Subject: Six-rotor drone for power line inspection

Hello,

We inspect high-voltage lines for grid operators and want our own electric six-rotor drone (a hexacopter). Today our crews climb towers or hire helicopters. We expect to need 200 aircraft a year.

The drone flies beside the line and examines conductors, insulators and fittings with a zoom camera, a thermal camera, an ultraviolet camera for corona and a laser rangefinder. They must look from 25° above level to straight down, and 140° to either side, without turning the aircraft. At 20 m, all four should agree on the same spot to within 1 cm at any tilt. We also need light for work at dusk, and a way to speak to people under the line.

Payload is 5 kg and take-off mass with it 16 kg. We want 50 minutes in the air on one charge when flying without payload. Crews must be able to change the battery in the field without tools. Nobody may have to reach between turning blades to arm or stop the aircraft.

It works outdoors from -10 to 40 °C, in rain, to IP43, and must survive a 2 g landing on rough ground. It travels ready to fly, propellers on, in a trailer bay 2 m by 2 m and 1.1 m high.

Mechanical parts, with their tooling spread over three years, should cost no more than €4,500 per aircraft. Electronics, motors and cameras come on top. How you make things, and with whom, is up to you.

Regards,
Head of line inspection

## Design

**Six rotors in a two-metre bay**

The bay sets the rotor size. On a regular hexagon, neighbouring motors stand as far apart as each stands from the centre. Filling the full 2 m would allow a 677 mm radius and 646 mm propellers, but no room for hands. I take 600 mm and 569 mm: 1,769 mm overall, 31 mm between tips and about 115 mm free on each side. The smaller discs cost about 14% more hover power, which goes roughly with 1/diameter.

My weight estimate comes to 18.2 kg, of which the gimbal, the loudspeaker box and the searchlight are about 4.5 kg. That is over the 16 kg asked, so I size for the heavier figure. Each rotor hovers at 18.2 × 9.81 / 6 = 30 N, and I design each mount for 75 N. Hover takes about 1.06 N m at 3,400 rpm; a direct-drive outrunner with a 91 × 7 mm stator gives 1.4 N m continuously and 2.4 N m at peak. No gearbox is needed. Six shafts take 2.26 kW, which at about 84% through motor and controller is 61 A from 44.4 V.

One 22 Ah pack, with a fifth held back, lasts 22 × 0.8 / 61 = 0.29 h loaded. Without payload, at 13.7 kg and about 40 A, it lasts 0.44 h. A second pack adds 3.8 kg and gives about 37 minutes without payload, so it still misses 50 and takes the loaded aircraft to 22 kg. I stay with one pack for now, and the shortfall stays open.

**Keeping the arms stiff**

Folding arms would pack smaller, but the bay doesn't ask for it, and every hinge adds play where I need stiffness. The arms are fixed carbon tubes of 200 GPa fibre, 45 × 43 mm at the corners and 45 × 42 mm at the sides. Aluminium of the same section has 35% of the stiffness and 1.7 times the weight. Strength is easy: 75 N at 356 mm, over a section modulus of 1,490 mm³, is 18 MPa, and perhaps three times that beside the pin holes, where such tubes bear a few hundred.

Each tube passes through two milled blocks between two plates 50 mm apart. With all six rotors at the flight controller's 150 A limit, each lifts about 54 N, and a corner arm puts 54 × 390 / 51 = 410 N into each plate. Two spars and a cross web of 1 mm sheet close the plates into a box and carry the shear. Carbon sheet of 2 mm would weigh about the same as 1.2 mm aluminium and be about a fifth stiffer in its plane. The price aim decides for laser-cut aluminium.

I estimate the first arm flapping at 65 Hz, against 57 Hz in hover. Soft joints could pull it into the fifties. A tap test has to settle this. Above hover the rotors run through 65 Hz, up to 3,400 × √(2.4 / 1.06) = 5,100 rpm or 85 Hz, and a failed arm drops the aircraft. Tubes and roots must be stiffened until they flap above 85 Hz. But two blades beat on each arm 2 × 57 = 114 times a second in hover, and about 100 times without payload; a tied-down run must show that the stiffer arms stay quiet there.

**Four cameras on one spot**

The cameras hang under the nose, 316 mm ahead of centre, where the legs don't block the forward view. The 3.8 kg battery goes 162 mm behind centre. These two alone leave the balance about 20 mm forward, which the rotors trim.

Two cameras sit above a bent sheet cradle and two below. With the pitch axis beside the lower row, 1.5 kg about 50 mm off the axis would ask 0.75 N m, nearly all that two 0.42 N m motors give. Between the rows the offset is within 3 mm, or 0.045 N m. Roll carries about 2.2 kg, so the same offset asks 0.065 N m of its single motor. Yaw must hold the roll joint behind its axis when the aircraft leans: 0.5 kg × 9.81 × 0.145 m × sin 20° = 0.24 N m, against 0.42. One direct-drive joint on two 6802 bearings therefore serves all three axes, four times per aircraft, which makes 800 of each turned joint part a year.

The cradle, the lower camera cases and their front flanges form a closed frame, so the lines of sight stay together as the head tilts. Four wire rope isolators of 7 N/mm carry about 3.1 kg and bounce at 15 Hz, well below rotor speed.

The gimbal's centre is 247 mm above ground. With roll level, the thermal barrel swings on a radius of 124 mm, so it always clears flat ground by about 120 mm. That sets the legs' height. A 2 g landing puts 180 N on each skid and 90 N on each leg; at a lever of 167 mm, the 28 × 26 mm tube sees 27 MPa. On rough ground one leg may take it all, which makes 108 MPa. Retracting legs add mass that I don't have, but the view to the side and rear needs them, so legs and skids must swing up in flight. Swung outward, the skids end under the side rotors, and I have yet to show that they clear both blades and view there.

**Parts for 200 aircraft**

Motor pods run to 1,200 a year. Die casting gives their 1.5 mm walls and ribs without cutting them from solid; only the motor's pilot and the arm's socket are milled. Propellers, pod stubs and skid tees are moulded in glass-filled nylon. The canopy and the large shells are moulded in ASA for sun and rain, with drafted walls, and their side holes are drilled afterwards to save slides. The upper camera cases, leg brackets, fairings and ducts have undercuts or small numbers, so they are printed in PA12 without tooling. Links and blocks are milled from plate, round metal parts turned, side brackets and cradle cut by laser and bent, and the lower camera cases sawn from a finned extrusion. Carbon tubes arrive cut and drilled. Bearings, motor cores, isolators, cameras and electronic modules are bought.

**Rain, hands and wiring**

Gutters under the top slots lap into ducts behind the side grilles, and hoses drain these through the belly. The air leaves through mesh high in the gutters. The same mesh covers the belly's 13 windows, which would otherwise let in a 1 mm wire. Most units inside are potted or in sealed cases, and the power board is varnished.

Three phase leads run inside each arm. Yaw passes its wires through a slip ring; roll and pitch use loops. The pitch loop is 4 mm cable that bends on a 23 mm radius at its tightest. The GNSS antenna and compass stand on a mast, away from the battery leads.

The hatch button only switches the pack on and off. A second button on the tail, 80 mm below the blades, permits arming; the rotors stand still until the remote starts them, at least 10 s later. The stop key has its own radio link to the pack's output switch.

Assembly starts on the lower plate: mesh, webs, battery bay, legs and rails, then power board and controllers. Complete arms drop in and are held by their blocks' feet before the upper plate closes the box. Avionics, gimbal, canopy, side box and searchlight follow, then the battery, with propellers last. For service the canopy lifts off over the arms after 18 screws; its outside leads unplug.

**What it meets and what it doesn't**

- Payload 5 kg: met. About 4.5 kg is fitted, and at the full 5 kg the thrust limit is still above 1.7 times the weight.
- Take-off mass 16 kg: missed, at an estimated 18.2 kg, or 18.7 kg with the full 5 kg, before stiffer arms and retracting legs. Is 16 kg a firm limit? If so, at least 2.7 kg must come out.
- 50 minutes without payload: missed, at about 26; loaded it is about 17, both before that added weight. Even at 16 − 5 = 11 kg this pack would give only about 37. Could your crews change batteries more often? If not, it takes both a lighter aircraft and a pack with more charge per kilogram.
- Trailer bay: met across, at 1,769 mm. The height is 920 mm as drawn, but at least 1,070 mm with the longer legs; whether that stays under 1,100 mm must still be checked.
- Camera travel: the joints reach it, with 30° up, 90° down and 160° each way, but a clear view all the way is missed. About 100° to either side a front leg crosses the view, and from about 115° on the left the side box blocks the upper cameras when they look level. On the right the searchlight does so when they look well above level. Looking 25° up, the upper cameras also meet the front pods' lamps at about 55° to either side, and the side motors and their blades at about 118°. The gimbal must hang at least 150 mm lower, on longer legs, and box, searchlight and what hangs under the side pods must move out of the view. At 150 mm only the middle of the picture comes free, and barely, so its upper edge needs a check. The tightest gap, roll motor to front leg, is an estimated 8 mm and needs checking on the first aircraft.
- Agreement within 1 cm at 20 m: to be tested. I estimate that tilting adds 0.2 mrad, or 4 mm. The cameras stand up to about 150 mm apart; the onboard computer must take out that fixed offset by shifting the pictures onto the rangefinder's spot, at the range it measures, with software still to be written.
- Light and voice: a 20 W searchlight and a 30 W loudspeaker are fitted; their reach is to be tested.
- Battery change without tools: met, by two ball lock pins on the door.
- Arming and stopping without reaching between turning blades: met by the layout, since the blades stand still while someone arms and the stop works by radio; the stop link is to be tested.
- IP43: missed for the hull as a whole. Its windows have mesh, but a 1 mm wire still gets in by the 28 mm drains under the arms' hoods, round the arms where they enter the hoods, beside the nose camera's housing, through the lower plate's 8 mm grommets past their thinner leads, and through a gap of about 1.4 mm round the lower plate; protection rests on the sealed units and the varnish. Outside the hull it is missed too: the camera cases have 8 and 10 mm holes round 3 mm leads, the loudspeaker box has 4 mm slots, the searchlight has 7 mm slots before a lamp that isn't sealed, both have a 6 mm drain hole, and the rotor motors' windings lie open under the vents in their bells. How to close these gaps and still let water out has to be worked out. Cooling is to be tested with the mesh. Water is to be tested.
- -10 to 40 °C: to be tested.
- 2 g landing: to be tested, with the hinges and locks of the retracting legs; before that, the tubes beside their bolt holes and the printed leg brackets must be worked out for a landing on one leg.
- 200 a year: the processes suit it.
- €4,500: not costed; the parts, and their tooling spread over 600 aircraft, must be priced before release. Aluminium plates, one repeated gimbal joint, cast pods and printed low-volume parts serve it.

The thin margin between arm and rotor frequencies is the risk I would test first.

Open points, not yet in the model that follows:

- Stiffer arms, longer and retracting legs, a lower gimbal, and new places for box, searchlight and what hangs under the side pods: they hold up its release.
- Seals round the arms, the nose camera's housing, the lower plate and the leads through it, guarded drains in the hoods, bushes round the camera leads, mesh behind the slots and drain holes of box and searchlight, potted motor windings, and a sealed searchlight lamp: needed before the water test.

design.py (build123d, millimetres) builds the pieces and their assembly, and ends with product, the parts list, where each made piece names the folder of its shop programs. Its other words: bodies: what moves as one, the first standing still; joins: how the copies of a body hold; joints: a tree, each at 0 in the pose drawn; cables: drawn only; order: each copy with the way it comes from, and how far; show: about six seconds of the product at work; yearly: how many are made in a year; spec: the ratings, loads, sizes and flows of such a product; drives: what moves each axis; tools: tool points with their payload; balances: it walks, flies, swims or balances. Part 1 of 5:

FILE: design.py
"""Transmission-line inspection hexacopter. The nose points to -y, the aircraft's left side to +x."""

import functools
import math
from collections import namedtuple

from build123d import *


# ---------------------------------------------------------------- sizes
# Rotors: bearing of the motor from the centre, heading of its arm, angle of its blades, sense (1: anticlockwise from above)
ROTORS = [(-60, -54, 30, 1), (-120, -126, -41, -1), (180, 180, -80, 1), (120, 126, 27, -1), (60, 54, -48, 1), (0, 0, -83, -1)]
MOTOR_RADIUS, ARM_Z = 600, 570
SIDE_ARMS, LAMP_ARMS = (2, 5), (0, 1, 5)
# Roll-wrapped carbon tubes, the arms' of high-modulus fibre. On the webbed frame the arms first flap at about 65 Hz; the rotors hover at 50 to 57 Hz
ARM_D, ARM_WALLS, TUBE_WALL, BOND = 45, (1, 1.5), 1, 0.1
# Along an arm, from the motor's axis inward: corner arms, side arms
TUBE_START = 54
HOOD_MOUTH, BLOCK_AT, TUBE_END = (284, 353), ((360, 425), (404, 476)), (433, 481)
HOOD_R, HOOD_LENGTH, HOOD_RIM, HOOD_BLEND, DRAFT, COLLAR_SETBACK = 31, 90, 1, 2, 4, 11
COLLAR_D, COLLAR_LENGTH, COLLAR_LOBE, COLLAR_SCREWS = 49, 10, 8, (DRAFT, 90, 180 - DRAFT)
BLOCK_W, BLOCK_T, BLOCK_FOOT, FOOT_BOLTS, DECK_BOLTS, PIN_HOLE = 44, 8, 5, 57, 37, 3.1

# The centre plates and three webs make a box: an arm's moment is pull in the lower and push in the upper plate, 400 N each at full thrust,
# and the webs carry the shear from arm to arm.
PLATE_T, PLATE_GAP = 1.2, 50
FLOOR_Z, DECK_Z = ARM_Z - PLATE_GAP / 2, ARM_Z + PLATE_GAP / 2 + PLATE_T  # top faces of the lower and the upper plate
BELLY_Z = FLOOR_Z - PLATE_T
BAY, HOOD_DRAIN = 96, 28  # the front hoods' drains stay clear of the leg brackets' screws
EDGE_BREAK = 0.3  # on both sides of the lower plate and the hatch, round their outlines and windows
# Two spars run past the side arms' ends from corner arm to corner arm; the cross web stands over the battery's front screws
Web = namedtuple("Web", "length screws windows rise")  # screws and windows: from its middle, both ways; rise: of the windows over the arms' axis
SPAR, CROSS_WEB = Web(406, (26, 84, 141, 197), (0, 44, 88, 132, 176), 0), Web(208, (22, 66, 98), (22, 66), 4)
SPAR_X, CROSS_WEB_Y, WEB_T, WEB_FLANGE, WEB_EDGE, WEB_WINDOW, RIVET_HOLE, KEY_HOLE = 117, 49, 1, 12, 7, 30, 3.3, 5
# For air and lightness, where the plates are little strained: x, y, width, length
BELLY_WINDOWS = [(0, 254, 64, 84), (0, -281, 120, 38), (156, 0, 48, 34), (135, -112, 24, 36), (138, 142, 30, 88), (0, -216, 40, 36),
                 (154, 60, 48, 22), (154, -60, 48, 22)]
DECK_WINDOWS, DECK_WING = [(152, 0, 40, 34), (78, -120, 44, 52), (78, 120, 44, 52), (0, 176, 40, 48)], 72

# Hull, station by station from nose to tail: skirt, foot of the dome, edge of the crown
HULL_PLAN = [((0, -338), (0, -324), (0, -200)), ((33, -335), (30, -320), (22, -198)), ((60, -320), (54, -305), (40, -189)),
             ((81, -288), (74, -277), (51, -171)), ((107, -255), (96, -243), (57, -149)), ((132, -218), (116, -204), (60, -124)),
             ((145, -168), (128, -158), (62, -96)), ((163, -112), (136, -106), (63, -66)), ((193, -64), (141, -62), (63, -40)),
             ((217, -30), (144, -29), (63, -20)), ((223, 0), (146, 0), (63, -2)), ((217, 30), (148, 29), (63, 16)),
             ((196, 64), (150, 62), (62, 34)), ((175, 112), (152, 110), (61, 54)), ((165, 168), (151, 164), (58, 74)),
             ((149, 221), (136, 213), (53, 92)), ((118, 260), (108, 250), (45, 106)), ((82, 290), (75, 277), (34, 115)),
             ((43, 308), (39, 294), (18, 120)), ((0, 313), (0, 299), (0, 122))]
# Its profile: height, lean of the skirt, share of the way from skirt to foot, share of the way from foot to crown
HULL_ROWS = [(542, 0, 0, 0), (560, 1, 0, 0), (578, 2, 0, 0), (595, 3, 0, 0), (604, 3, 0.16, 0), (608, 2, 0.55, 0), (614, 1, 0.94, 0),
             (631, 0, 1, 0.08), (650, 0, 1, 0.22), (668, 0, 1, 0.43), (680, 0, 1, 0.7), (685, 0, 1, 1)]
SKIRT_Z, CROWN_Z, HULL_WALL = HULL_ROWS[0][0], HULL_ROWS[-1][0], 2.1
HATCH_W, HATCH_L, HATCH_Y, HATCH_R, HATCH_T, HATCH_LEDGE = 80, 228, -14, 14, 1.2, 9
HATCH_SCREWS = [(x, HATCH_Y + y) for x in (-35, 35) for y in (-62, 62)]
SPRUE_D, BUTTON_Y, BUTTON_D, MAST_Y = 6, 72, 16, -75
GASKET_W, GASKET_T, GASKET_GROOVE, SEAL_T = 2, 1.5, 1, 0.8
FOOT_RING, FOOT_GROOVE = (12, 2), (2.7, 1.5)  # O-ring under the mast's foot: bore and cord; its groove: width and depth
TOP_SLOTS, TOP_SLOT_Y, TOP_SLOT_PITCH, TOP_SLOT_W, TOP_SLOT_X, TOP_SLOT_RAKE = 6, -88, 24, 15, (80, 106), 8
# A duct behind each grille's windows (its inner wall in plan, its floor at the drain and at the ends), and a gutter under the top slots that laps into it
DUCT_PLAN, DUCT_Z, DOWNPIPE, GUTTER_WALL = [(99, -212), (110, -162), (119, -106), (126, -20), (131, 78), (135, 157)], (612, 614), (129, -110), 0.9
DRAIN_D, DRAIN_SPIGOT = 7, 9  # a hose of this bore leads on from the spigot to the belly
WEEP_D = 6  # rain leaves the battery bay, the side box and the searchlight by holes in their floors
TRAY_X, TRAY_Y, TRAY_Z, TRAY_LAP = (57, 139), (-95, 70), (664, 629), 3
SCREEN_Z, SCREEN_T, AIR_WINDOW, AIR_PITCH = 674, 0.3, (50, 12), 53  # the air leaves through mesh, above any slanting drop
# Side grille in (y, z): its arch from front to rear, and its sill
GRILLE_ARCH, GRILLE_SILL = [(-243, 619), (-215, 642), (-170, 653), (-100, 655), (0, 653), (100, 648), (158, 639), (186, 619)], 619
GRILLE_SPAN, GRILLE_T, TRIM_W, TRIM_T = (80, 160), 1.6, 6, 3.5
LOUVRES, LOUVRE_Y, LOUVRE_PITCH, LOUVRE_W = 19, -204, 20, 13
GRILLE_WINDOWS = [[(106, -205), (116, -160), (124, -112), (132, -112), (124, -160), (112, -205)], [(126, -96), (131, -20), (141, -20), (134, -96)],
                  [(132, -4), (136, 70), (146, 70), (142, -4)], [(136, 86), (140, 150), (145, 150), (146, 86)]]  # under the grille
PANEL_W, PANEL_Y, STATUS_Y, STATUS_W, STATUS_L, STATUS_Z = 68, (-274, -202), -218, 44, 14, 671
NOSE_W, NOSE_Y, NOSE_TOP, NOSE_LENS_Z, NOSE_SCREWS = 52, -328, 600, 584, [(-15, -314), (15, -314)]
PORT_Y, PORT_D, PORT_HOLE, LEAD_Y, LEAD_HOLE, PLUG_L = -76, 44, 20, -184, 8, 30
MAST_D, MAST_WALL, MAST_TOP, PUCK_D, PUCK_Z, PUCK_H, PUCK_WALL, FOOT_SCREWS = 10, 0.8, 898, 124, 903, 17, 1.2, 30

FAIRING_X, FAIRING_FLARE, FAIRING_SCREWS = 156, 18, [(148, -84), (148, 84)]
FAIRING_OUTLINE = [(-112, 0), (-104, -22), (-40, -80), (104, -86), (108, 0)]  # y, and height from the lower plate
SEAM_DROP, SEAM_Y, SEAM_W, SEAM_DEPTH = 25, (-90, 96), 2, 0.3  # the panel line along each fairing

# Pod and motor; heights count from the arm's axis
POD_D, POD_BOTTOM, POD_TOP, POD_WALL = 100, -26, 8, 1.5
POD_FLOOR = POD_BOTTOM + POD_WALL
NECK_D, NECK_FROM, NECK_TO, LOCK_AT, RING_D, RING_W = 49, 52, 86, 72, 52, 12
# The motor's foot stands in a ring that ribs tie to the wall; the last pair runs up to the neck
MOTOR_PCD, MOTOR_FOOT, POD_RING_H, POD_RIBS, RIB_T, LAMP_BOSS = 34, 42, 18, (0, 60, 112, 155), 2.1, 10
STUB_OUTLINE, STUB_T, STUB_WALL, STUB_RUNG, STUB_SCREWS = [(-66, -26), (-49, -162), (-27, -162), (-22, -26)], 18, 2.5, -88, (-31, -40)
SEAT = (24 - 0.01) / 2  # radius of a housing's seat for a bearing of 24, K7
# The air gap bears 15 kPa at the lasting torque and 26 at the peak
BEARING_Z, STATOR_Z, STATOR_D, STACK, SLOTS, POLES = (24, 54), 44, 91, 7, 24, 28
MAGNET_Z, MAGNET_SIZE, BACK_IRON, AIR_GAP = (STATOR_Z - 0.5, STATOR_Z + STACK + 0.5), (1.5, 7.5), 1.8, 0.5
MAGNET_R = STATOR_D / 2 + AIR_GAP + MAGNET_SIZE[0] + BACK_IRON
SLEEVE_Z, SLEEVE_WALL, CAP_Z, BELL_TOP, HUB_Z, HUB_D, HUB_PCD = 9.5, 0.6, 47, 76, 80, 62, 48
BELL_WINDOWS, BELL_WINDOW_Z, BELL_WINDOW_H, BELL_CUTTER, BELL_CUTTER_AT, BELL_SPOKES = 12, 64, 7, 25, 57, 6
HUB_T, HUB_BORE, HUB_CAP_T, HUB_BOSS_H = 4.4, 12.1, 2, 7
# Blade: radius, leading edge, trailing edge, angle, thickness
BLADE_ROWS = [(26, 13, -14, 0, 3.8), (43, 15, -18, 3, 4.2), (62, 18, -35, 17, 4.1), (84, 20, -53, 20, 3.6), (110, 20, -49, 16, 3.3), (140, 19, -43, 13, 3),
              (174, 17, -36, 11, 2.7), (210, 15, -29, 9, 2.4), (247, 14, -22, 7, 2.1), (284, 12, -14, 6, 1.8)]
BLADE_EDGE = 0.9
LAMP_Z, LAMP_BODY, LAMP_D, LAMP_L, LAMP_BACK, LAMP_FLOOR, HOLDER_T = -72, 40, 54, 50, 10, 2, 12

# Landing gear
RAIL_D, RAIL_X, RAIL_Z, RAIL_Y, CENTRE_RAIL_Y = 40, 93, 507, (-342, 135), (-352, -214)
LEG_D, LEG_Y, LEG_TILT, LEG_SPLAY, LEG_START, SOCKET_WALL = 28, (-250, 110), 21.5, 6, 24, 2.3
SKID_D, SKID_Y, CAP_D, CAP_L, CAP_DEPTH = 22, (-392, 262), 44, 40, 32
SKID_Z = CAP_D / 2
LEG_REACH = (RAIL_Z - SKID_Z) / math.cos(math.radians(LEG_TILT)) / math.cos(math.radians(LEG_SPLAY))
SKID_X = RAIL_X + (RAIL_Z - SKID_Z) * math.tan(math.radians(LEG_TILT))
BRACKET_L, BRACKET_SOCKET, BRACKET_BOLT, BRACKET_POSTS, TEE_SOCKET, TEE_BOLT = 36, 68, 38, 17, 132, 36
PINCH_AT, PINCH_W, SLIT, SLIT_L = (20, -62), 10, 2, 24

# Battery bay and what lies on the plates
TUB_W, TUB_Y, TUB_Z, TUB_R, TUB_WALL, BULKHEAD_Y, BULKHEAD_DRAFT, BULKHEAD_WEBS = 129, (-30, 298), (458, 535), 5, 1.6, 42, 0.7, 23
TUB_WEEP_Y, TUB_WEEP_PITCH = 24, 42  # one in each of the three cells ahead of the bulkhead
FLARE, FLARE_L, TUB_SCREWS = 3, 6, [(x, y) for x in (-66.5, 66.5) for y in (64.5, 186, 264)]
BATTERY, DOCK_Z, DOCK_FLANGE, DOCK_SCREWS = (122, 232, 73), 498, 4, 58
PACK_Y, PACK_Z = BULKHEAD_Y + DOCK_FLANGE, TUB_Z[0] + TUB_WALL
GUIDE_X, GUIDE_Y, GUIDE_W, GUIDE_SCREWS, GUIDE_RAMP, KEY_W, KEY_H = (-42, 50), (132, 292), 8, (140, 270), 14, 4, 3
LATCH_X, LATCH_Y, LATCH_Z, LATCH_D, LATCH_GRIP, DOOR_T = 66.6, 285, 496, 5, 10, 2
PDB_SIZE, PDB_HOLES, PDB_POST = 92, 80, 8
PDB_Z = BELLY_Z + PDB_POST
PDB_PLUGS = [(20, -35, 0), (-20, -35, 0), (-35, 0, 90), (-20, 35, 0), (20, 35, 0), (35, 0, 90)]  # x, y, turn
AUX_PLUGS, SENSE_PLUG, FEED_X, FUSE_AT = [(20, -25), (-20, -25), (-20, 25)], (20, 19), 9, (28, 15)  # a fuse stands in each outlet's quarter
ESC, ESC_EARS, ESC_BASE = (56, 30, 13), [(18, 18.5), (-18, -18.5)], 2
ESC_AT = [(22, -98, -90), (-22, -98, -90), (-76, 0, 180), (-22, 98, 90), (22, 98, 90), (76, 0, 0)]
COMPUTER_Y, COMPUTER_SCREWS = 108, [(x, y) for x in (-36, 36) for y in (-26, 26)]
RTK_Y, RADIO_Y, REGULATOR_X, PAD_H, STOP_RECEIVER = -96, -150, 84, 8, (61, 76)
FC_PADS = [(x, y) for x in (-14, 14) for y in (-23, 23)]
FC_SCREWS = [(s * CROSS_WEB.screws[0], t * (CROSS_WEB_Y + WEB_EDGE)) for t in (-1, 1) for s in (-1, 1)]  # the rear two go into the cross web
ANTENNA_X, ANTENNA_Y, ANTENNA_L = 126, -188, 195
GIMBAL_LEAD, VIDEO_LEAD, DATA_LEAD, SENSE_LEAD, LED_DRIVER_Y = (32, -248), (-32, -248), (132, 208), (55, 34), -165
PLATE_LEADS = [(-FEED_X, 0), (FEED_X, 0), GIMBAL_LEAD, VIDEO_LEAD, DATA_LEAD, SENSE_LEAD]

# Gimbal; heights count from its centre, where the three axes meet, within 3 of the cameras' centre of mass.
# For this balance the pitch motors stand between the two rows of cameras, not beside the lower one;
GIMBAL_Y, GIMBAL_Z, LOWER_Z = -316, 247, -51
DAMPER_X, DAMPER_SPAN, DAMPER_H, DAMPER_BAR = 58, 76, 40, 16
HANGER_Y, HANGER_T, HANGER_RING, HANGER_DROP, HANGER_BAR = (GIMBAL_Y + DAMPER_SPAN / 2, -222), 8, 46, 30, 12
DAMPER_PLATE_T, BASE_PLATE_T = 3, 2.5
YAW_Z = RAIL_Z - HANGER_DROP - DAMPER_PLATE_T - DAMPER_H
JOINT_D, JOINT_L, JOINT_OUT, JOINT_PCD, FLANGE_D, FLANGE_PCD, SPIGOT_D, SPIGOT_L, LEAD_Z = 54, 42, 7, 40, 30, 22, 13, 1.4, 29.5
LEAD_BORE, JOINT_LEAD = 6, 3  # a rubber bush closes each housing's hole round its lead
ROLL_BACK, PITCH_X, LINK_T, LINK_RING, LINK_W = 124, 101, 6, 58, 24
BEAM_T, YAW_ARM_T, YAW_ARM_W, ROLL_PLATE_SCREWS, LINK_SCREWS, HARNESS_HOLE = 8, 16, 10, (48, 76), 14, 10
STOP_D, STOP_AT, YAW_STOP_Y, STOP_TAB = 8, 29, -40, (-102, -125)  # rubber stops: yaw 162 each way, roll 56 each way, pitch -34 and 94
BEAM_Y, YAW_TOP = ROLL_BACK - JOINT_OUT - BEAM_T, YAW_Z - JOINT_OUT - GIMBAL_Z
YAW_ARM = [(-17, YAW_TOP - YAW_ARM_W), (46, YAW_TOP - YAW_ARM_W), (ROLL_BACK - 3, 120), (ROLL_BACK, 102), (ROLL_BACK, 38), (ROLL_BACK + YAW_ARM_W, 38),
           (ROLL_BACK + YAW_ARM_W, 104), (ROLL_BACK + 6, 126), (50, YAW_TOP), (-17, YAW_TOP)]
CRADLE_W, CRADLE_T, CRADLE_TOP, CRADLE_Y, CHEEK_W = 2 * (PITCH_X - JOINT_OUT), 1.5, 16, (-31.5, 58), 40
CASE_X, CASE_W, CASE_H, CASE_R, CASE_WALL, FINS = 52, 66, 76, 3.5, 1.2, 5
CASE_L, CASE_SCREWS = CRADLE_Y[1] - CRADLE_Y[0] - CRADLE_T, (CASE_W - 2 * CASE_R, CASE_H - 2 * CASE_R)
# The cases' front flanges reach up to the cradle's lip, so that deck, back, case and flange close a frame
LIP_Z, TIE_Z, TIE_SCREWS = -6, 2, (-24, 0, 24)
FLANGE_T, BARREL_D, BARREL_L, HOOD_SIZE, MODULE_SCREWS = 1.5, 62, 60, (56, 60, 36), 36
Camera = namedtuple("Camera", "x z w h front back corner aperture step")
ZOOM, UV = Camera(-47, 64, 92, 94, -61, 39, 10, 58, 10), Camera(46, 60, 54, 62, -65, 62, 3, 42, 0)
STEP_Y = -4  # behind it a case is slimmer by its step, to pass the pitch arm
CAMERA_FEET, TRIM_SLOT, COVER_T, PRINT_WALL = (-20, 24), 6, 2, 1.2  # the upper cameras slide in slots to trim the balance
UV_SEAM, ZOOM_BOSS, HUB_SIZE, HUB_AT = 30, (6, 26, 22), (36, 48, 11), -14
LOOP_X, LOOP_Z = -72, 69  # where the pitch loop leaves its driver, and the height at which its arch begins

# Side box and searchlight
MOUNT_X, MOUNT_T, MOUNT_W = 211, 3, 70
MOUNT_SCREWS = [(159, s * FOOT_BOLTS / 2) for s in (-1, 1)]
BOX_Y, BOX_Z, BOX_L, BOX_H, BOX_R, BOX_DEPTHS, BOX_WALL = 15, 365, 330, 205, 22, (58, 8, 88), 1.6
BOX_LAP, BOX_STEP, BOX_DRAFT = 14, 2, 1  # the inner shell reaches into the outer one
BOX_WEEP_Z, LIGHT_WEEP_Z = BOX_LAP + 4, 8  # from the rim, just past the lap or the lip, where the drafted floor is lowest
BEVEL_R = 2  # inside, where a shell's bevel meets its walls
BOX_SCREWS, SPEAKER_SCREWS = [(y, z) for y in (-42, 42) for z in (408, 442)], 82
BOX_PANEL = [(-140, -52), (-100, -82), (132, -82), (140, -70), (140, 76), (-55, 76), (-140, 12)]
BOX_SLOT_PITCH, BOX_SLOT_W, BOX_SLOT_RAKE, BOX_BEVEL, BOX_BRANCH = 11, 4, 40, 16, (70, 12)
LIGHT_Y, LIGHT_Z, LIGHT_W, LIGHT_H, LIGHT_L, LIGHT_D = -150, 487, 130, 160, 100, 112
LIGHT_R, LIGHT_EDGE, LID_L, LIGHT_LEAD = 18, 6, 12, (33, 10)  # the lead: above the middle, behind the lid
LIGHT_SCREWS = [(y, z) for y in (-118, -80) for z in (432, 470)]

# ---------------------------------------------------------------- helpers
LOW, HIGH = (Align.CENTER, Align.CENTER, Align.MIN), (Align.CENTER, Align.CENTER, Align.MAX)
PITCHES, CLEAR, INSERT_HOLE, PILOT = {3: 0.5, 4: 0.7, 5: 0.8}, {3: 3.4, 4: 4.5, 5: 5.5}, {3: 4, 4: 5}, 2.3
Bore = namedtuple("Bore", "at along d depth tap sink", defaults=(None, 0))  # tap: "through" or "blind"
DOWN, UP = (0, 0, -1), (0, 0, 1)


def polar(radius, angle):
    return radius * math.cos(math.radians(angle)), radius * math.sin(math.radians(angle))


def circle_of(pcd, count=4, start=45):
    return [polar(pcd / 2, start + 360 * k / count) for k in range(count)]


def corners(w, h):
    return [(x * w / 2, y * h / 2) for x in (-1, 1) for y in (-1, 1)]


def both_ways(distances):
    return sorted({s * distance for distance in distances for s in (-1, 1)})


def aim(point, direction):
    """The place whose z axis points that way."""
    return Plane(point, z_dir=direction).location


def drill(bores):
    """Holes in the part that is being built. A blind thread's tap drill goes three pitches deeper."""
    for bore in bores:
        with Locations(aim(bore.at, bore.along)):
            Cylinder(bore.d / 2, bore.depth, align=LOW, mode=Mode.SUBTRACT)
            if bore.tap == "blind":
                Cylinder((bore.d - PITCHES[bore.d]) / 2, bore.depth + 3 * PITCHES[bore.d], align=LOW, mode=Mode.SUBTRACT)
            if bore.sink:
                Cone(bore.sink / 2, bore.d / 2, (bore.sink - bore.d) / 2, align=LOW, mode=Mode.SUBTRACT)


def block(x, y, z, mode=Mode.ADD):
    """A box between these limits."""
    with Locations((min(x), min(y), min(z))):
        Box(abs(x[1] - x[0]), abs(y[1] - y[0]), abs(z[1] - z[0]), align=Align.MIN, mode=mode)


def rod(at, along, d, length, mode=Mode.ADD):
    with Locations(aim(at, along)):
        Cylinder(d / 2, length, align=LOW, mode=mode)


def turned(profile, bores=()):
    """A profile of (radius, z) revolved about z, with its holes."""
    with BuildPart() as part:
        with BuildSketch(Plane.XZ):
            Polygon(*profile, align=None)
        revolve(axis=Axis.Z)
        drill(bores)
    return part.part


def ring(outer, inner, length, z=0):
    return turned([(inner / 2, z), (outer / 2, z), (outer / 2, z + length), (inner / 2, z + length)])


def tube(d, length, bores=(), wall=TUBE_WALL):
    return turned([(d / 2 - wall, 0), (d / 2, 0), (d / 2, length), (d / 2 - wall, length)], bores)


def drafted(at, size, height, draft=1, mode=Mode.ADD):
    """A rib or lug that narrows as it rises from at; a negative height hangs it."""
    with BuildSketch(Plane(at), mode=Mode.PRIVATE) as foot:
        Rectangle(*size)
    extrude(foot.sketch, amount=abs(height), dir=(0, 0, height), taper=draft, mode=mode)


def plate(outline, thickness, bores=()):
    with BuildPart() as part:
        extrude(outline, amount=thickness, dir=UP)
        drill(bores)
    return part.part


def mirrored(piece, about):
    with BuildPart() as part:
        add(piece)
        mirror(about=about, mode=Mode.REPLACE)
    return part.part


def leg_axes(splay):
    """A left leg's own axes: z runs up the leg."""
    return Rot(0, -LEG_TILT, 0) * Rot(splay, 0, 0)


def axis_of(place, direction=UP):
    return Vector((place * Pos(*direction)).position) - Vector(place.position)


def point_of(place, point):
    return tuple((place * Pos(*point)).position)


ARMS = [Pos(*polar(MOTOR_RADIUS, bearing), ARM_Z) * Rot(0, 0, heading) for bearing, heading, _, _ in ROTORS]
SIDE = [k in SIDE_ARMS for k in range(6)]
BLOCKS = [arm * Pos(-at, 0, 0) for arm, side in zip(ARMS, SIDE) for at in BLOCK_AT[side]]
BLOCK_HOLES, DECK_HOLES = ([point_of(place, (0, s * pitch / 2, 0))[:2] for place in BLOCKS for s in (-1, 1)] for pitch in (FOOT_BOLTS, DECK_BOLTS))
SHARED_HOLES = [p for p in BLOCK_HOLES if abs(p[1]) < MOUNT_W / 2]  # their bolts carry the side brackets too
CORNER_HOLES = [p for p in BLOCK_HOLES if p not in SHARED_HOLES]
MOUNT_HOLES = [(s * x, y) for s in (1, -1) for x, y in MOUNT_SCREWS]
ESCS = [Pos(x, y, FLOOR_Z) * Rot(0, 0, turn) for x, y, turn in ESC_AT]
ESC_HOLES = [point_of(esc, (*ear, 0))[:2] for esc in ESCS for ear in ESC_EARS]
GUIDE_HOLES = [(x, y) for x in GUIDE_X for y in GUIDE_SCREWS]
FOOT_HOLES = [(s * FOOT_SCREWS / 2, MAST_Y) for s in (-1, 1)]
COLLARS = [arm * Pos(-HOOD_MOUTH[side] - COLLAR_SETBACK, 0, 0) for arm, side in zip(ARMS, SIDE)]
HOOD_SCREWS = [collar * Rot(angle - 90, 0, 0) * Pos(0, 0, HOOD_R) for collar in COLLARS for angle in COLLAR_SCREWS]
FLANK_SCREWS = [(s * x, y) for s in (1, -1) for x, y in FAIRING_SCREWS]
LEG_SCREWS = [(s * RAIL_X + dx, y) for s in (1, -1) for y in LEG_Y for dx in (-BRACKET_POSTS, BRACKET_POSTS)]
SPAR_HOLES = [(s * (SPAR_X - WEB_EDGE), y) for s in (1, -1) for y in both_ways(SPAR.screws)]
WEB_HOLES = SPAR_HOLES + [(x, CROSS_WEB_Y + WEB_EDGE) for x in both_ways(CROSS_WEB.screws)]
SPAR_LEG_SCREWS = [(s * (SPAR_X - WEB_EDGE), LEG_Y[1]) for s in (1, -1)]  # these pass the spars' flanges too


# ---------------------------------------------------------------- hull
def hull_stations():
    """Skirt, foot and crown all round the hull, and the skirt's inward direction."""
    plan = [[Vector(*p) for p in station] for station in HULL_PLAN]
    plan += [[Vector(-p.X, p.Y) for p in station] for station in plan[-2:0:-1]]
    return [(*station, Vector(UP).cross(plan[(i + 1) % len(plan)][0] - plan[i - 1][0]).normalized()) for i, station in enumerate(plan)]


def faired(rows):
    """The rows, rounded into a smooth run of three sections a row."""
    beyond = lambda end, near: [2 * a - b for a, b in zip(end, near)]
    rows = [beyond(*rows[:2]), *rows, beyond(*rows[:-3:-1])]
    weights = lambda t: ((1 - t) ** 3, 3 * t**3 - 6 * t**2 + 4, 3 * (t + t**2 - t**3) + 1, t**3)
    spots = [(k, step / 3) for k in range(len(rows) - 3) for step in range(3)] + [(len(rows) - 4, 1)]
    return [[sum(w * v for w, v in zip(weights(t), column)) / 6 for column in zip(*rows[k:k + 4])] for k, t in spots]


def closed_curve(points):
    return Wire([Edge.make_spline(points, periodic=True, parameters=list(range(len(points) + 1)))])


@functools.cache
def hull_skin(offset=0):
    """The hull as one loft through level sections, grown or shrunk by offset."""
    grid = [[skirt + inward * lean + (foot - skirt) * a + (crown - foot) * b + Vector(0, 0, z) for skirt, foot, crown, inward in hull_stations()]
            for z, lean, a, b in faired(HULL_ROWS)]
    sections = []
    for k, row in enumerate(grid):
        below, above = grid[max(k - 1, 0)], grid[min(k + 1, len(grid) - 1)]
        points = [p + (row[(i + 1) % len(row)] - row[i - 1]).cross(above[i] - below[i]).normalized() * offset for i, p in enumerate(row)]
        if k in (0, len(grid) - 1):
            points = [Vector(p.X, p.Y, CROWN_Z + offset if k else SKIRT_Z + min(offset, 0)) for p in points]
        sections.append(closed_curve(points))
    return Solid.make_loft(sections)


def on_skirt(y, side=1):
    """A place on the skirt at the arms' height; its z axis points outward."""
    point, normal = max(hull_skin().find_intersection_points(Axis((0, y, ARM_Z), (1, 0, 0))), key=lambda hit: hit[0].X)
    return aim((side * point.X, point.Y, point.Z), (side * normal.X, normal.Y, normal.Z))


def on_tail():
    point, normal = max(hull_skin().find_intersection_points(Axis((0, 0, ARM_Z), (0, 1, 0))), key=lambda hit: hit[0].Y)
    return aim((0, point.Y, point.Z), (0, normal.Y, normal.Z))


def arch(radius, bottom, start, end):
    """Round on top with drafted sides, along x, about an arm's axis."""
    across, up = polar(radius, DRAFT)
    foot = across + (up - bottom) * math.tan(math.radians(DRAFT))
    with BuildPart() as part:
        with BuildSketch(Plane.YZ.offset(start)):
            with BuildLine():
                ThreePointArc((across, up), (0, radius), (-across, up))
                Polyline((-across, up), (-foot, bottom), (foot, bottom), (across, up))
            make_face()
        extrude(amount=end - start)
    return part.part


def hoods(inset=0, notch=False):
    """The six hoods over the arm roots, or the notches for the tubes in their end walls."""
    with BuildPart() as hood:
        if notch:
            add(arch(ARM_D / 2 + 1, SKIRT_Z - ARM_Z - 1, -HULL_WALL - 3, 3))
        else:
            add(arch(HOOD_R - inset, SKIRT_Z - ARM_Z - inset / 2, -HOOD_LENGTH + inset, 3))
        if not inset:  # the rim round the mouth
            add(arch(HOOD_R + HOOD_RIM, SKIRT_Z - ARM_Z, -HOOD_LENGTH, 3).split(Plane((-5, 0, 0), z_dir=(1, 0, -0.02))))
        split(bisect_by=Plane((-inset, 0, 0), z_dir=(math.cos(math.radians(DRAFT)), 0, math.sin(math.radians(DRAFT)))), keep=Keep.BOTTOM)
        if inset > 0:
            fillet(hood.faces().sort_by(Axis.X)[-1].edges().sort_by(Axis.Z)[1:], HULL_WALL / 2)
    return [arm * Pos(-HOOD_MOUTH[side], 0, 0) * hood.part for arm, side in zip(ARMS, SIDE)]


def nose_notch():
    with BuildPart() as notch:
        with BuildSketch(Plane.XZ.offset(-NOSE_Y - 8)):
            Polygon((-NOSE_W / 2 - 3, SKIRT_Z - 1), (NOSE_W / 2 + 3, SKIRT_Z - 1), (NOSE_W / 2 + 0.5, NOSE_TOP + 1), (-NOSE_W / 2 - 0.5, NOSE_TOP + 1), align=None)
        extrude(amount=30)
    return notch.part


def punch(outline, bottom, height, draft=3):
    """An opening that widens upward from its outline."""
    with BuildPart() as part:
        extrude(Pos(0, 0, bottom) * outline, amount=height, dir=UP, taper=-draft)
    return part.part


def hatch_outline(grow=0):
    with BuildSketch() as sketch:
        with Locations((0, HATCH_Y)):
            RectangleRounded(HATCH_W + 2 * grow, HATCH_L + 2 * grow, HATCH_R + grow)
    return sketch.sketch


def gasket_outline(grow=0):
    with BuildSketch() as band:
        add(hatch_outline(grow - 0.3))
        add(hatch_outline(-0.3 - GASKET_W - grow), mode=Mode.SUBTRACT)
    return band.sketch


def canopy_ledge():
    """Under the hatch: its ledge and the bosses for its screws."""
    with BuildPart() as ledge:
        add(punch(hatch_outline(3), CROWN_Z - HATCH_T - HULL_WALL - 0.4, HATCH_T + 1))
        with Locations(*[(x, y, CROWN_Z - 11) for x, y in HATCH_SCREWS]):
            Cone(3, 3.3, 8, align=LOW)
    return ledge.part


def canopy_openings():
    """Vents, the indicator window and the hatch's seat."""
    face = lambda points: Face(Wire.make_polygon(points))
    inner, outer = TOP_SLOT_X
    cuts = []
    for s in (1, -1):
        cuts += [punch(face([(s * x, y) for x, y in window][::s]), GRILLE_SILL - 6, 45) for window in GRILLE_WINDOWS]
        for y in (TOP_SLOT_Y + k * TOP_SLOT_PITCH for k in range(TOP_SLOTS)):
            slot = [(inner, y + TOP_SLOT_RAKE), (outer, y), (outer, y + TOP_SLOT_W), (inner, y + TOP_SLOT_W + TOP_SLOT_RAKE)]
            cuts.append(punch(face([(s * x, v) for x, v in slot][::s]), CROWN_Z - 25, 26))
    cuts.append(punch(Pos(0, STATUS_Y) * Face.make_rect(STATUS_W + 5, STATUS_L + 5), STATUS_Z, 16))
    with BuildPart() as seat:
        add(punch(hatch_outline(0.3), CROWN_Z - HATCH_T, HATCH_T + 1))
        extrude(Pos(0, 0, CROWN_Z - HATCH_T) * gasket_outline(0.3), amount=-GASKET_GROOVE)
        for s in (1, -1):  # two openings with a bridge between them
            with BuildSketch(mode=Mode.PRIVATE) as opening:
                with Locations((0, HATCH_Y + s * HATCH_L / 4)):
                    RectangleRounded(HATCH_W - 2 * HATCH_LEDGE - 2, HATCH_L / 2 - 2 * HATCH_LEDGE, 6)
            add(punch(opening.sketch, CROWN_Z - 5, 4))
        with Locations(*[(x, y, CROWN_Z - 12) for x, y in HATCH_SCREWS]):
            Cylinder(PILOT / 2, 11, align=LOW)
    return [*cuts, seat.part]


def hooded_hull(inset=0):
    """The hull with the six hoods blended into it."""
    with BuildPart() as hull:
        add([hull_skin(-inset), *hoods(inset)])
        skin = hull.faces().sort_by(SortBy.AREA)[-1]
        fillet([edge for edge in skin.edges() if SKIRT_Z + 1 < edge.center().Z < ARM_Z + HOOD_R + 1], HOOD_BLEND + inset)
    return hull.part


@functools.cache
def canopy_outside():
    return hooded_hull()


@functools.cache
def canopy_room():
    return hooded_hull(HULL_WALL).cut(canopy_ledge())


def canopy_bores():
    """The last takes the sprue off the bridge."""
    places = [*[(p, CLEAR[4] + 0.5) for p in HOOD_SCREWS], (on_skirt(PORT_Y), PORT_HOLE), (on_skirt(LEAD_Y), LEAD_HOLE), (on_skirt(LEAD_Y, -1), LEAD_HOLE),
              (on_tail(), BUTTON_D + 0.5), (Pos(0, HATCH_Y, CROWN_Z - 0.5), SPRUE_D + 2)]
    return [Bore(point_of(place, (0, 0, 1)), tuple(-axis_of(place)), d, 4.5) for place, d in places]


def make_canopy():
    with BuildPart() as canopy:
        add(canopy_outside())
        add(canopy_room(), mode=Mode.SUBTRACT)
        add([*hoods(-1, notch=True), nose_notch(), *canopy_openings()], mode=Mode.SUBTRACT)
        drill(canopy_bores())
    return canopy.part


def overlay(blank, thickness):
    """What of the blank lies as a skin on the canopy."""
    with BuildPart() as part:
        add(blank)
        add(hull_skin(thickness + 2 * BOND), mode=Mode.INTERSECT)
        add(hull_skin(2 * BOND), mode=Mode.SUBTRACT)
    return part.part


def grille_outline(grow=0, drop=0):
    (y0, z0), *middle, (y1, z1) = GRILLE_ARCH
    with BuildSketch() as sketch:
        with BuildLine():
            Spline((y0 - 1.5 * grow, z0 - drop), *[(y, z + grow) for y, z in middle], (y1 + 1.5 * grow, z1 - drop))
            Line((y1 + 1.5 * grow, z1 - drop), (y0 - 1.5 * grow, z0 - drop))
        make_face()
    return sketch.sketch


def grille_blank():
    with BuildPart() as blank:
        with BuildSketch(Plane.YZ.offset(GRILLE_SPAN[0])):
            add(grille_outline(-1.8))
            with BuildSketch(mode=Mode.PRIVATE) as louvres:
                for y in (LOUVRE_Y + k * LOUVRE_PITCH for k in range(LOUVRES)):
                    Polygon((y - 6, GRILLE_SILL + 3), (y - 6 + LOUVRE_W, GRILLE_SILL + 3), (y + 2 + LOUVRE_W, CROWN_Z - 25), (y + 2, CROWN_Z - 25), align=None)
                add(grille_outline(-4.4), mode=Mode.INTERSECT)
            add(louvres.sketch, mode=Mode.SUBTRACT)
        extrude(amount=GRILLE_SPAN[1] - GRILLE_SPAN[0])
    return blank.part


@functools.cache
def make_left_grille():
    return overlay(grille_blank(), GRILLE_T)


def make_right_grille():
    return mirrored(make_left_grille(), Plane.YZ)


def trim_blank():
    """Its sides lean toward each other for draft."""
    with BuildPart() as blank:
        for edge, lean, drop, mode in ((TRIM_W, 1, 0, Mode.ADD), (0, -1, 2, Mode.SUBTRACT)):
            for x, s in zip(GRILLE_SPAN, (lean, -lean)):
                with BuildSketch(Plane.YZ.offset(x)):
                    add(grille_outline(edge + 0.8 * s, drop + 0.8 * s * lean))
            loft(ruled=True, mode=mode)
    return blank.part


@functools.cache
def make_left_grille_trim():
    """The raised bead over the grille that leads rain past it."""
    return overlay(trim_blank(), TRIM_T)


def make_right_grille_trim():
    return mirrored(make_left_grille_trim(), Plane.YZ)


def duct_blank(wall=0):
    """Open toward the canopy; with a wall, the room inside it."""
    (front, *middle, rear), (low, high), beyond = DUCT_PLAN, DUCT_Z, GRILLE_SPAN[1]
    plan = [(x + wall, y) for x, y in ((front[0], front[1] + wall), *middle, (rear[0], rear[1] - wall))]
    with BuildPart() as blank:
        with BuildSketch(Plane.XY.offset(low)):
            Polygon(*plan[::-1], (beyond, plan[0][1]), (beyond, plan[-1][1]), align=None)
        extrude(amount=CROWN_Z - low)
        with BuildSketch(Plane.YZ):  # the floor falls to the drain
            Polygon((front[1], high + wall), (DOWNPIPE[1], low + wall), (rear[1], high + wall), (rear[1], CROWN_Z), (front[1], CROWN_Z), align=None)
        extrude(amount=beyond, mode=Mode.INTERSECT)
    return blank.part


def gutter_blank(wall=0):
    (inner, outer), (high, low) = (x + wall for x in TRAY_X), (z + 0.7 * wall for z in TRAY_Z)
    with BuildPart() as blank:
        with BuildSketch(Plane.XZ.offset(wall - TRAY_Y[1])):
            Polygon((inner, CROWN_Z), (inner, high), (outer, low), (outer, CROWN_Z), align=None)
        extrude(amount=TRAY_Y[1] - TRAY_Y[0] - 2 * wall)
    return blank.part


@functools.cache
def make_left_duct():
    """Bonded to the canopy all round, it takes the water of the grille and the gutter to the drain."""
    with BuildPart() as duct:
        add(duct_blank())
        add([duct_blank(GUTTER_WALL), gutter_blank(-2 * BOND)], mode=Mode.SUBTRACT)
        add(hull_skin(-HULL_WALL - 2 * BOND), mode=Mode.INTERSECT)
        rod((*DOWNPIPE, DUCT_Z[0] + 0.5), DOWN, DRAIN_D, DRAIN_SPIGOT + 0.5)
        drill([Bore((*DOWNPIPE, DUCT_Z[1]), DOWN, DRAIN_D - 2, DUCT_Z[1] - DUCT_Z[0] + DRAIN_SPIGOT)])
    return duct.part


def make_right_duct():
    return mirrored(make_left_duct(), Plane.YZ)


@functools.cache
def make_left_gutter():
    """It takes what enters the top slots; the hull's air passes through the windows high in its back."""
    with BuildPart() as gutter:
        add(gutter_blank())
        add([gutter_blank(GUTTER_WALL), duct_blank(TRAY_LAP)], mode=Mode.SUBTRACT)
        add(hull_skin(-HULL_WALL - 2 * BOND), mode=Mode.INTERSECT)
        with BuildSketch(Plane.YZ.offset(TRAY_X[0])):
            with Locations((sum(TRAY_Y) / 2, SCREEN_Z)):
                with GridLocations(AIR_PITCH, 0, 3, 1):
                    RectangleRounded(*AIR_WINDOW, 2)
        extrude(amount=GUTTER_WALL, mode=Mode.SUBTRACT)
    return gutter.part


def make_right_gutter():
    return mirrored(make_left_gutter(), Plane.YZ)


def make_indicator_panel():
    with BuildPart() as blank:
        with BuildSketch(Plane.XY.offset(CROWN_Z - 40)):
            with Locations((0, sum(PANEL_Y) / 2)):
                RectangleRounded(PANEL_W, PANEL_Y[1] - PANEL_Y[0], 3)
        extrude(amount=50)
    with BuildPart() as panel:
        add(overlay(blank.part, 1.2))
        with Locations((0, STATUS_Y, STATUS_Z - 1.5)):  # a well for the status board
            Box(STATUS_W + 4, STATUS_L + 4, CROWN_Z - STATUS_Z + 1.5, align=LOW)
        with Locations((0, STATUS_Y, STATUS_Z)):
            Box(STATUS_W + 0.6, STATUS_L + 0.6, 20, align=LOW, mode=Mode.SUBTRACT)
        drill([Bore((STATUS_W / 2 - 5, STATUS_Y, STATUS_Z), DOWN, 9, 2)])
    return panel.part


def make_status_board():
    return plate(Face.make_rect(STATUS_W, STATUS_L), 1.6)


def make_indicator_window():
    return plate(Face.make_rect(STATUS_W + 0.3, STATUS_L + 0.3), 2)


def make_hatch():
    with BuildSketch() as outline:
        add(hatch_outline())
        for d, spots in ((CLEAR[3], HATCH_SCREWS + FOOT_HOLES), (MAST_D + 0.4, [(0, MAST_Y)]), (BUTTON_D + 0.2, [(0, BUTTON_Y)])):
            with Locations(*spots):
                Circle(d / 2, mode=Mode.SUBTRACT)
    return plate(outline.sketch, HATCH_T)


def make_mast_foot():
    with BuildPart() as foot:
        with BuildSketch():
            RectangleRounded(42, 22, 3)
        extrude(amount=6)
        chamfer(foot.edges().group_by(Axis.Z)[-1], 1)
        Cylinder(7.5, 20, align=LOW)
        Cylinder(MAST_D / 2, HATCH_T + 1, align=HIGH)  # lines the hatch's hole for the lead
        add(ring(FOOT_RING[0] + 2 * FOOT_GROOVE[0], FOOT_RING[0], FOOT_GROOVE[1]), mode=Mode.SUBTRACT)
        drill([Bore((0, 0, 20), DOWN, MAST_D + 4 * BOND, 18), Bore((0, 0, 2), DOWN, 7, 5), *[Bore((s * FOOT_SCREWS / 2, 0, 0), UP, CLEAR[3], 6) for s in (-1, 1)]])
    return foot.part


def make_mast():
    return tube(MAST_D, MAST_TOP - CROWN_Z - 2, wall=MAST_WALL)


def make_antenna_base():
    r, seat, socket = PUCK_D / 2, MAST_TOP - PUCK_Z, MAST_D / 2 + 2 * BOND
    return turned([(socket, -32), (7.5, -32), (7.5, -17), (12, -17), (13, -16), (13, 0), (r - 1, 0), (r, 1), (r, 2), (r - 1.7, 2), (r - 1.7, 5), (r - 3.2, 5),
                   (r - 3.2, PUCK_WALL), (3.5, PUCK_WALL), (3.5, seat), (socket, seat)])


def make_radome():
    with BuildPart() as radome:
        Cylinder(PUCK_D / 2, PUCK_H - 2, align=LOW)
        fillet(radome.edges().group_by(Axis.Z)[-1], 2)
        Cylinder(PUCK_D / 2 - 1.5, PUCK_H - 2 - PUCK_WALL, align=LOW, mode=Mode.SUBTRACT)
    return radome.part


def make_nose_camera_housing():
    with BuildPart() as housing:
        block((-NOSE_W / 2, NOSE_W / 2), (NOSE_Y, NOSE_Y + 22), (FLOOR_Z, NOSE_TOP))
        chamfer(housing.edges().filter_by(Axis.X).group_by(Axis.Z)[-1].sort_by(Axis.Y)[0], 2)
        block((2 - NOSE_W / 2, NOSE_W / 2 - 2), (NOSE_Y + 2, NOSE_Y + 22), (FLOOR_Z + 8, NOSE_TOP - 3), Mode.SUBTRACT)
        drill([Bore((0, NOSE_Y, NOSE_LENS_Z), (0, 1, 0), 18.4, 2), *[Bore((x, y, FLOOR_Z), UP, PILOT, 8) for x, y in NOSE_SCREWS]])
    return housing.part


def make_chin_fairing():
    with BuildPart() as chin:
        for z, w, length in ((BELLY_Z - 14, 76, 30), (BELLY_Z, 90, 38)):
            with BuildSketch(Plane.XY.offset(z)):
                with Locations((0, NOSE_Y + 19)):
                    RectangleRounded(w, length, 8)
        loft()
        with BuildSketch(Plane.XY.offset(BELLY_Z - 12.5)):
            with Locations((0, NOSE_Y + 19)):
                RectangleRounded(73, 27, 7)
        extrude(amount=13, mode=Mode.SUBTRACT)
        for x, y in NOSE_SCREWS:
            rod((x, y, BELLY_Z), DOWN, 9.5, 13)
        drill([bore for x, y in NOSE_SCREWS for bore in (Bore((x, y, BELLY_Z), DOWN, CLEAR[3], 2), Bore((x, y, BELLY_Z - 2), DOWN, 6.5, 12))])
    return chin.part


def make_left_fairing():
    """The dark flank under the skirt, flared like the legs."""
    flare = math.tan(math.radians(FAIRING_FLARE))
    with BuildPart() as fairing:
        with BuildSketch(Plane.XZ.offset(-150)):
            Polygon(*[(FAIRING_X + drop * flare - inset, BELLY_Z - drop) for drop, inset in ((0, 0), (100, 0), (100, 1.3), (2, 1.3), (2, 6), (0, 6))], align=None)
        extrude(amount=300)
        with BuildSketch(Plane.YZ.offset(FAIRING_X - 10)) as side:
            Polygon(*[(y, BELLY_Z + z) for y, z in FAIRING_OUTLINE], align=None)
            fillet([v for v in side.vertices() if v.Y < BELLY_Z - 1], 12)
            with Locations((0, BELLY_Z)):  # the side bracket passes here
                Rectangle(MOUNT_W + 2, 2 * MOUNT_T + 5, mode=Mode.SUBTRACT)
        extrude(amount=60, mode=Mode.INTERSECT)
        with BuildSketch(Plane.XZ.offset(-SEAM_Y[1])):
            with Locations((FAIRING_X + SEAM_DROP * flare, BELLY_Z - SEAM_DROP)):
                Rectangle(2 * SEAM_DEPTH, SEAM_W, rotation=FAIRING_FLARE)
        extrude(amount=SEAM_Y[1] - SEAM_Y[0], mode=Mode.SUBTRACT)
        for x, y in FAIRING_SCREWS:
            block((x - 4, FAIRING_X - 0.5), (y - 4, y + 4), (BELLY_Z - 10, BELLY_Z))
            drop = 36 if y < 0 else 76
            with BuildSketch(Plane.XZ.offset(-y)):  # a gusset under each lug
                Polygon((x - 4, BELLY_Z - 9), (FAIRING_X - 1, BELLY_Z - 1), (FAIRING_X + drop * flare - 0.6, BELLY_Z - drop), align=None)
            extrude(amount=1.5, both=True)
        drill([Bore((x, y, BELLY_Z), DOWN, PILOT, 10) for x, y in FAIRING_SCREWS])
    return fairing.part


def make_right_fairing():
    return mirrored(make_left_fairing(), Plane.YZ)


PORT_BEZEL = [(7, -3), (9.4, -3), (9.9, -2.5), (9.9, 1), (PORT_D / 2, 1), (PORT_D / 2, 5), (PORT_D / 2 - 1, 6), (15, 6), (14, 2), (7, 2)]
NOSE_BEZEL = [(9.05, 0), (13, 0), (13, 4), (12, 5), (9.05, 5)]


def make_port_bezel():
    return turned(PORT_BEZEL)


def make_nose_bezel():
    return turned(NOSE_BEZEL)


# ---------------------------------------------------------------- centre frame
def round_holes(groups):
    for d, spots in groups:
        with Locations(*spots):
            Circle(d / 2, mode=Mode.SUBTRACT)


def paired_windows(windows):
    for x, y, w, length in windows:
        with Locations(*{(x, y), (-x, y)}):
            RectangleRounded(w, length, 8, mode=Mode.SUBTRACT)


def make_lower_plate():
    with BuildSketch() as outline:
        add(Face(closed_curve([skirt + inward * (HULL_WALL + 1.4) for skirt, _, _, inward in hull_stations()])))
        for arm, side in zip(ARMS, SIDE):
            with Locations(Pos(0, 0, -ARM_Z) * arm * Pos(-HOOD_MOUTH[side] - HULL_WALL - 0.5, 0, 0)):
                Rectangle(HOOD_LENGTH, 2 * (HOOD_R - HULL_WALL), align=(Align.MAX, Align.CENTER))
                with Locations((-HOOD_DRAIN / 2 - 4, 0)):
                    Circle(HOOD_DRAIN / 2, mode=Mode.SUBTRACT)
        paired_windows(BELLY_WINDOWS)
        round_holes([(4.2, CORNER_HOLES + ESC_HOLES + corners(PDB_HOLES, PDB_HOLES)), (RIVET_HOLE, WEB_HOLES),
                     (CLEAR[3], SHARED_HOLES + MOUNT_HOLES + TUB_SCREWS + GUIDE_HOLES + NOSE_SCREWS + FLANK_SCREWS),
                     (CLEAR[4], LEG_SCREWS), (12, PLATE_LEADS), (6.5, [(-ANTENNA_X, ANTENNA_Y), (ANTENNA_X, ANTENNA_Y)])])
    return plate(outline.sketch, PLATE_T)

def make_upper_plate():
    pad = lambda k, s: point_of(BLOCKS[2 * k], (7, s * (BLOCK_W / 2 + 5), 0))[:2]
    edge = lambda *ys: [(SPAR_X, y) for y in ys]
    half = [(0, -222), pad(0, -1), pad(0, 1), *edge(-SPAR.length / 2, -DECK_WING), pad(5, -1), pad(5, 1), *edge(DECK_WING, SPAR.length / 2), pad(4, -1), pad(4, 1), (0, 222)]
    with BuildSketch() as outline:
        Polygon(*half, *[(-x, y) for x, y in half[-2:0:-1]], align=None)
        fillet(outline.vertices(), 5)
        RectangleRounded(BAY, BAY, 8, mode=Mode.SUBTRACT)
        with Locations(*[Pos(0, 0, -ARM_Z) * BLOCKS[2 * k] * Pos(-32, 0, 0) for k in (0, 1, 3, 4)]):
            RectangleRounded(40, 34, 8, mode=Mode.SUBTRACT)
        paired_windows(DECK_WINDOWS)
        round_holes([(CLEAR[3], DECK_HOLES + WEB_HOLES + [(x, COMPUTER_Y + y) for x, y in COMPUTER_SCREWS]), (4.2, FC_SCREWS[:2])])
    return plate(outline.sketch, PLATE_T)


def web_face(web):
    """Along it and up, as far as the bends begin."""
    with BuildSketch() as face:
        Rectangle(web.length, PLATE_GAP - 4 * WEB_T)
        round_holes([(WEB_WINDOW, [(x, web.rise) for x in both_ways(web.windows)])])
    return face.sketch


def web_flange(web, upper):
    """The lower one is riveted to the floor, the upper one has nuts for the deck. A spar's also let a leg's screw and its key pass."""
    with BuildSketch() as flange:
        with Locations((0, -2 * WEB_T)):
            Rectangle(web.length, WEB_FLANGE - 2 * WEB_T, align=(Align.CENTER, Align.MAX))
        fillet(flange.vertices().group_by(Axis.Y)[0], 2)
        round_holes([(4.2 if upper else RIVET_HOLE, [(x, -WEB_EDGE) for x in both_ways(web.screws)])])
        if web is SPAR:
            round_holes([(KEY_HOLE if upper else CLEAR[4], [(x, -WEB_EDGE) for x in both_ways(LEG_Y[1:])])])
    return flange.sketch


def channel(web):
    """Its outer face is z = 0, and its flanges point down from it."""
    t, half = WEB_T, PLATE_GAP / 2
    with BuildPart() as part:
        extrude(web_face(web), amount=-t)
        for turn, upper in ((0, True), (180, False)):
            extrude(Rot(0, 0, turn) * (Plane.XZ.offset(-half) * web_flange(web, upper)), amount=t)
            extrude(Rot(0, 0, turn) * (Plane.YZ * bend_strip(2.5 * t, half, 2.5 * t, t)), amount=web.length / 2, both=True)
    return part.part


def make_spar():
    return channel(SPAR)


def make_cross_web():
    return channel(CROSS_WEB)


BLOCK_BORES = [*[Bore((s * DECK_BOLTS / 2, PLATE_GAP / 2, BLOCK_T / 2), (0, -1, 0), 3, 7.5, "blind") for s in (-1, 1)],
               *[Bore((s * FOOT_BOLTS / 2, -PLATE_GAP / 2, BLOCK_T / 2), (0, 1, 0), CLEAR[3], BLOCK_FOOT) for s in (-1, 1)],
               Bore((0, -PLATE_GAP / 2, BLOCK_T / 2), (0, 1, 0), PIN_HOLE, 3)]


def block_outline():
    """Bonded and pinned on the tube, it spaces the plates and clocks the arm; its feet hold the arm while the deck is off."""
    with BuildSketch() as outline:
        RectangleRounded(BLOCK_W, PLATE_GAP, 1)
        Circle(ARM_D / 2 + 2)
        with Locations((0, -PLATE_GAP / 2)):
            RectangleRounded(FOOT_BOLTS + 7, BLOCK_FOOT, 1, align=(Align.CENTER, Align.MIN))
        fillet([v for v in outline.vertices() if abs(abs(v.X) - BLOCK_W / 2) < 0.01 and v.Y < ARM_D / 2], 3.2)
        Circle(ARM_D / 2 + BOND, mode=Mode.SUBTRACT)
    return outline.sketch


def make_arm_block():
    return plate(block_outline(), BLOCK_T, BLOCK_BORES)


COLLAR_REACH = HOOD_R - HULL_WALL - 0.2
COLLAR_BORES = [*[Bore((*polar(COLLAR_REACH, a), COLLAR_LENGTH / 2), (*polar(-1, a), 0), 4, 8, "through") for a in COLLAR_SCREWS],
                Bore((0, -COLLAR_D / 2, COLLAR_LENGTH / 2), (0, 1, 0), PIN_HOLE, 3)]


def collar_outline():
    with BuildSketch() as outline:
        Circle(COLLAR_D / 2)
        for angle in COLLAR_SCREWS:
            Rectangle(HOOD_R, COLLAR_LOBE, rotation=angle, align=(Align.MIN, Align.CENTER))
        Circle(COLLAR_REACH, mode=Mode.INTERSECT)
        fillet([v for v in outline.vertices() if abs(Vector(v).length - COLLAR_D / 2) < 0.01], 3.5)
        Circle(ARM_D / 2 + BOND, mode=Mode.SUBTRACT)
    return outline.sketch


def make_root_collar():
    return plate(collar_outline(), COLLAR_LENGTH, COLLAR_BORES)


def arm_pins(side):
    """Along an arm's underside, for pod, collar and blocks: how far from the motor's axis, and how far below the tube's."""
    return [(LOCK_AT, NECK_D / 2), (HOOD_MOUTH[side] + COLLAR_SETBACK, COLLAR_D / 2), *[(at, PLATE_GAP / 2) for at in BLOCK_AT[side]]]


def arm_tube(side):
    holes = [Bore((-ARM_D / 2, 0, at - TUBE_START), (1, 0, 0), PIN_HOLE, 2) for at, _ in arm_pins(side)]
    return tube(ARM_D, TUBE_END[side] - TUBE_START, holes, ARM_WALLS[side])


def make_corner_arm():
    return arm_tube(0)


def make_side_arm():
    return arm_tube(1)


def tub_section(inset, past, rounded=True):
    half, (bottom, top), slope = TUB_W / 2 - inset, TUB_Z, math.tan(math.radians(1))
    with BuildSketch() as section:
        Polygon(*[(s * (half + (z - top) * slope), z) for s, z in ((1, bottom + inset), (1, top + past), (-1, top + past), (-1, bottom + inset))], align=None)
        if rounded:
            fillet(section.vertices().group_by(Axis.Y)[0], TUB_R - inset)
    return section.sketch


def tub(inset=0, past=0):
    """The bay's outside, or with an inset its room, which runs past the open top. The mouth flares to lead the pack in."""
    (front, rear), (bottom, top) = TUB_Y, TUB_Z
    with BuildPart() as part:
        with BuildSketch(Plane.YZ) as side:
            Polygon((front + inset, top + past), (front + inset + 1, top - 22), (front + 42 + inset / 2, bottom + inset), (rear, bottom + inset),
                    (rear, top + past), align=None)
            fillet([v for v in side.vertices() if v.Y < top - 1 and v.X < rear - 1], 14 - inset)
        extrude(amount=TUB_W, both=True)
        extrude(Plane.XZ.offset(FLARE_L - rear) * tub_section(inset, past, False), amount=rear - front, dir=(0, -1, 0), mode=Mode.INTERSECT)
        sides = part.faces().sort_by(Axis.X)
        fillet([e for e in sides[0].edges() + sides[-1].edges() if e.center().Z < top - 1 and e.center().Y < rear - FLARE_L - 1], TUB_R - inset)
        for back, wider in ((FLARE_L, 0), (0, FLARE)):
            with BuildSketch(Plane.XZ.offset(back - rear)):
                add(tub_section(inset - wider, past))
        loft(ruled=True)
    return part.part
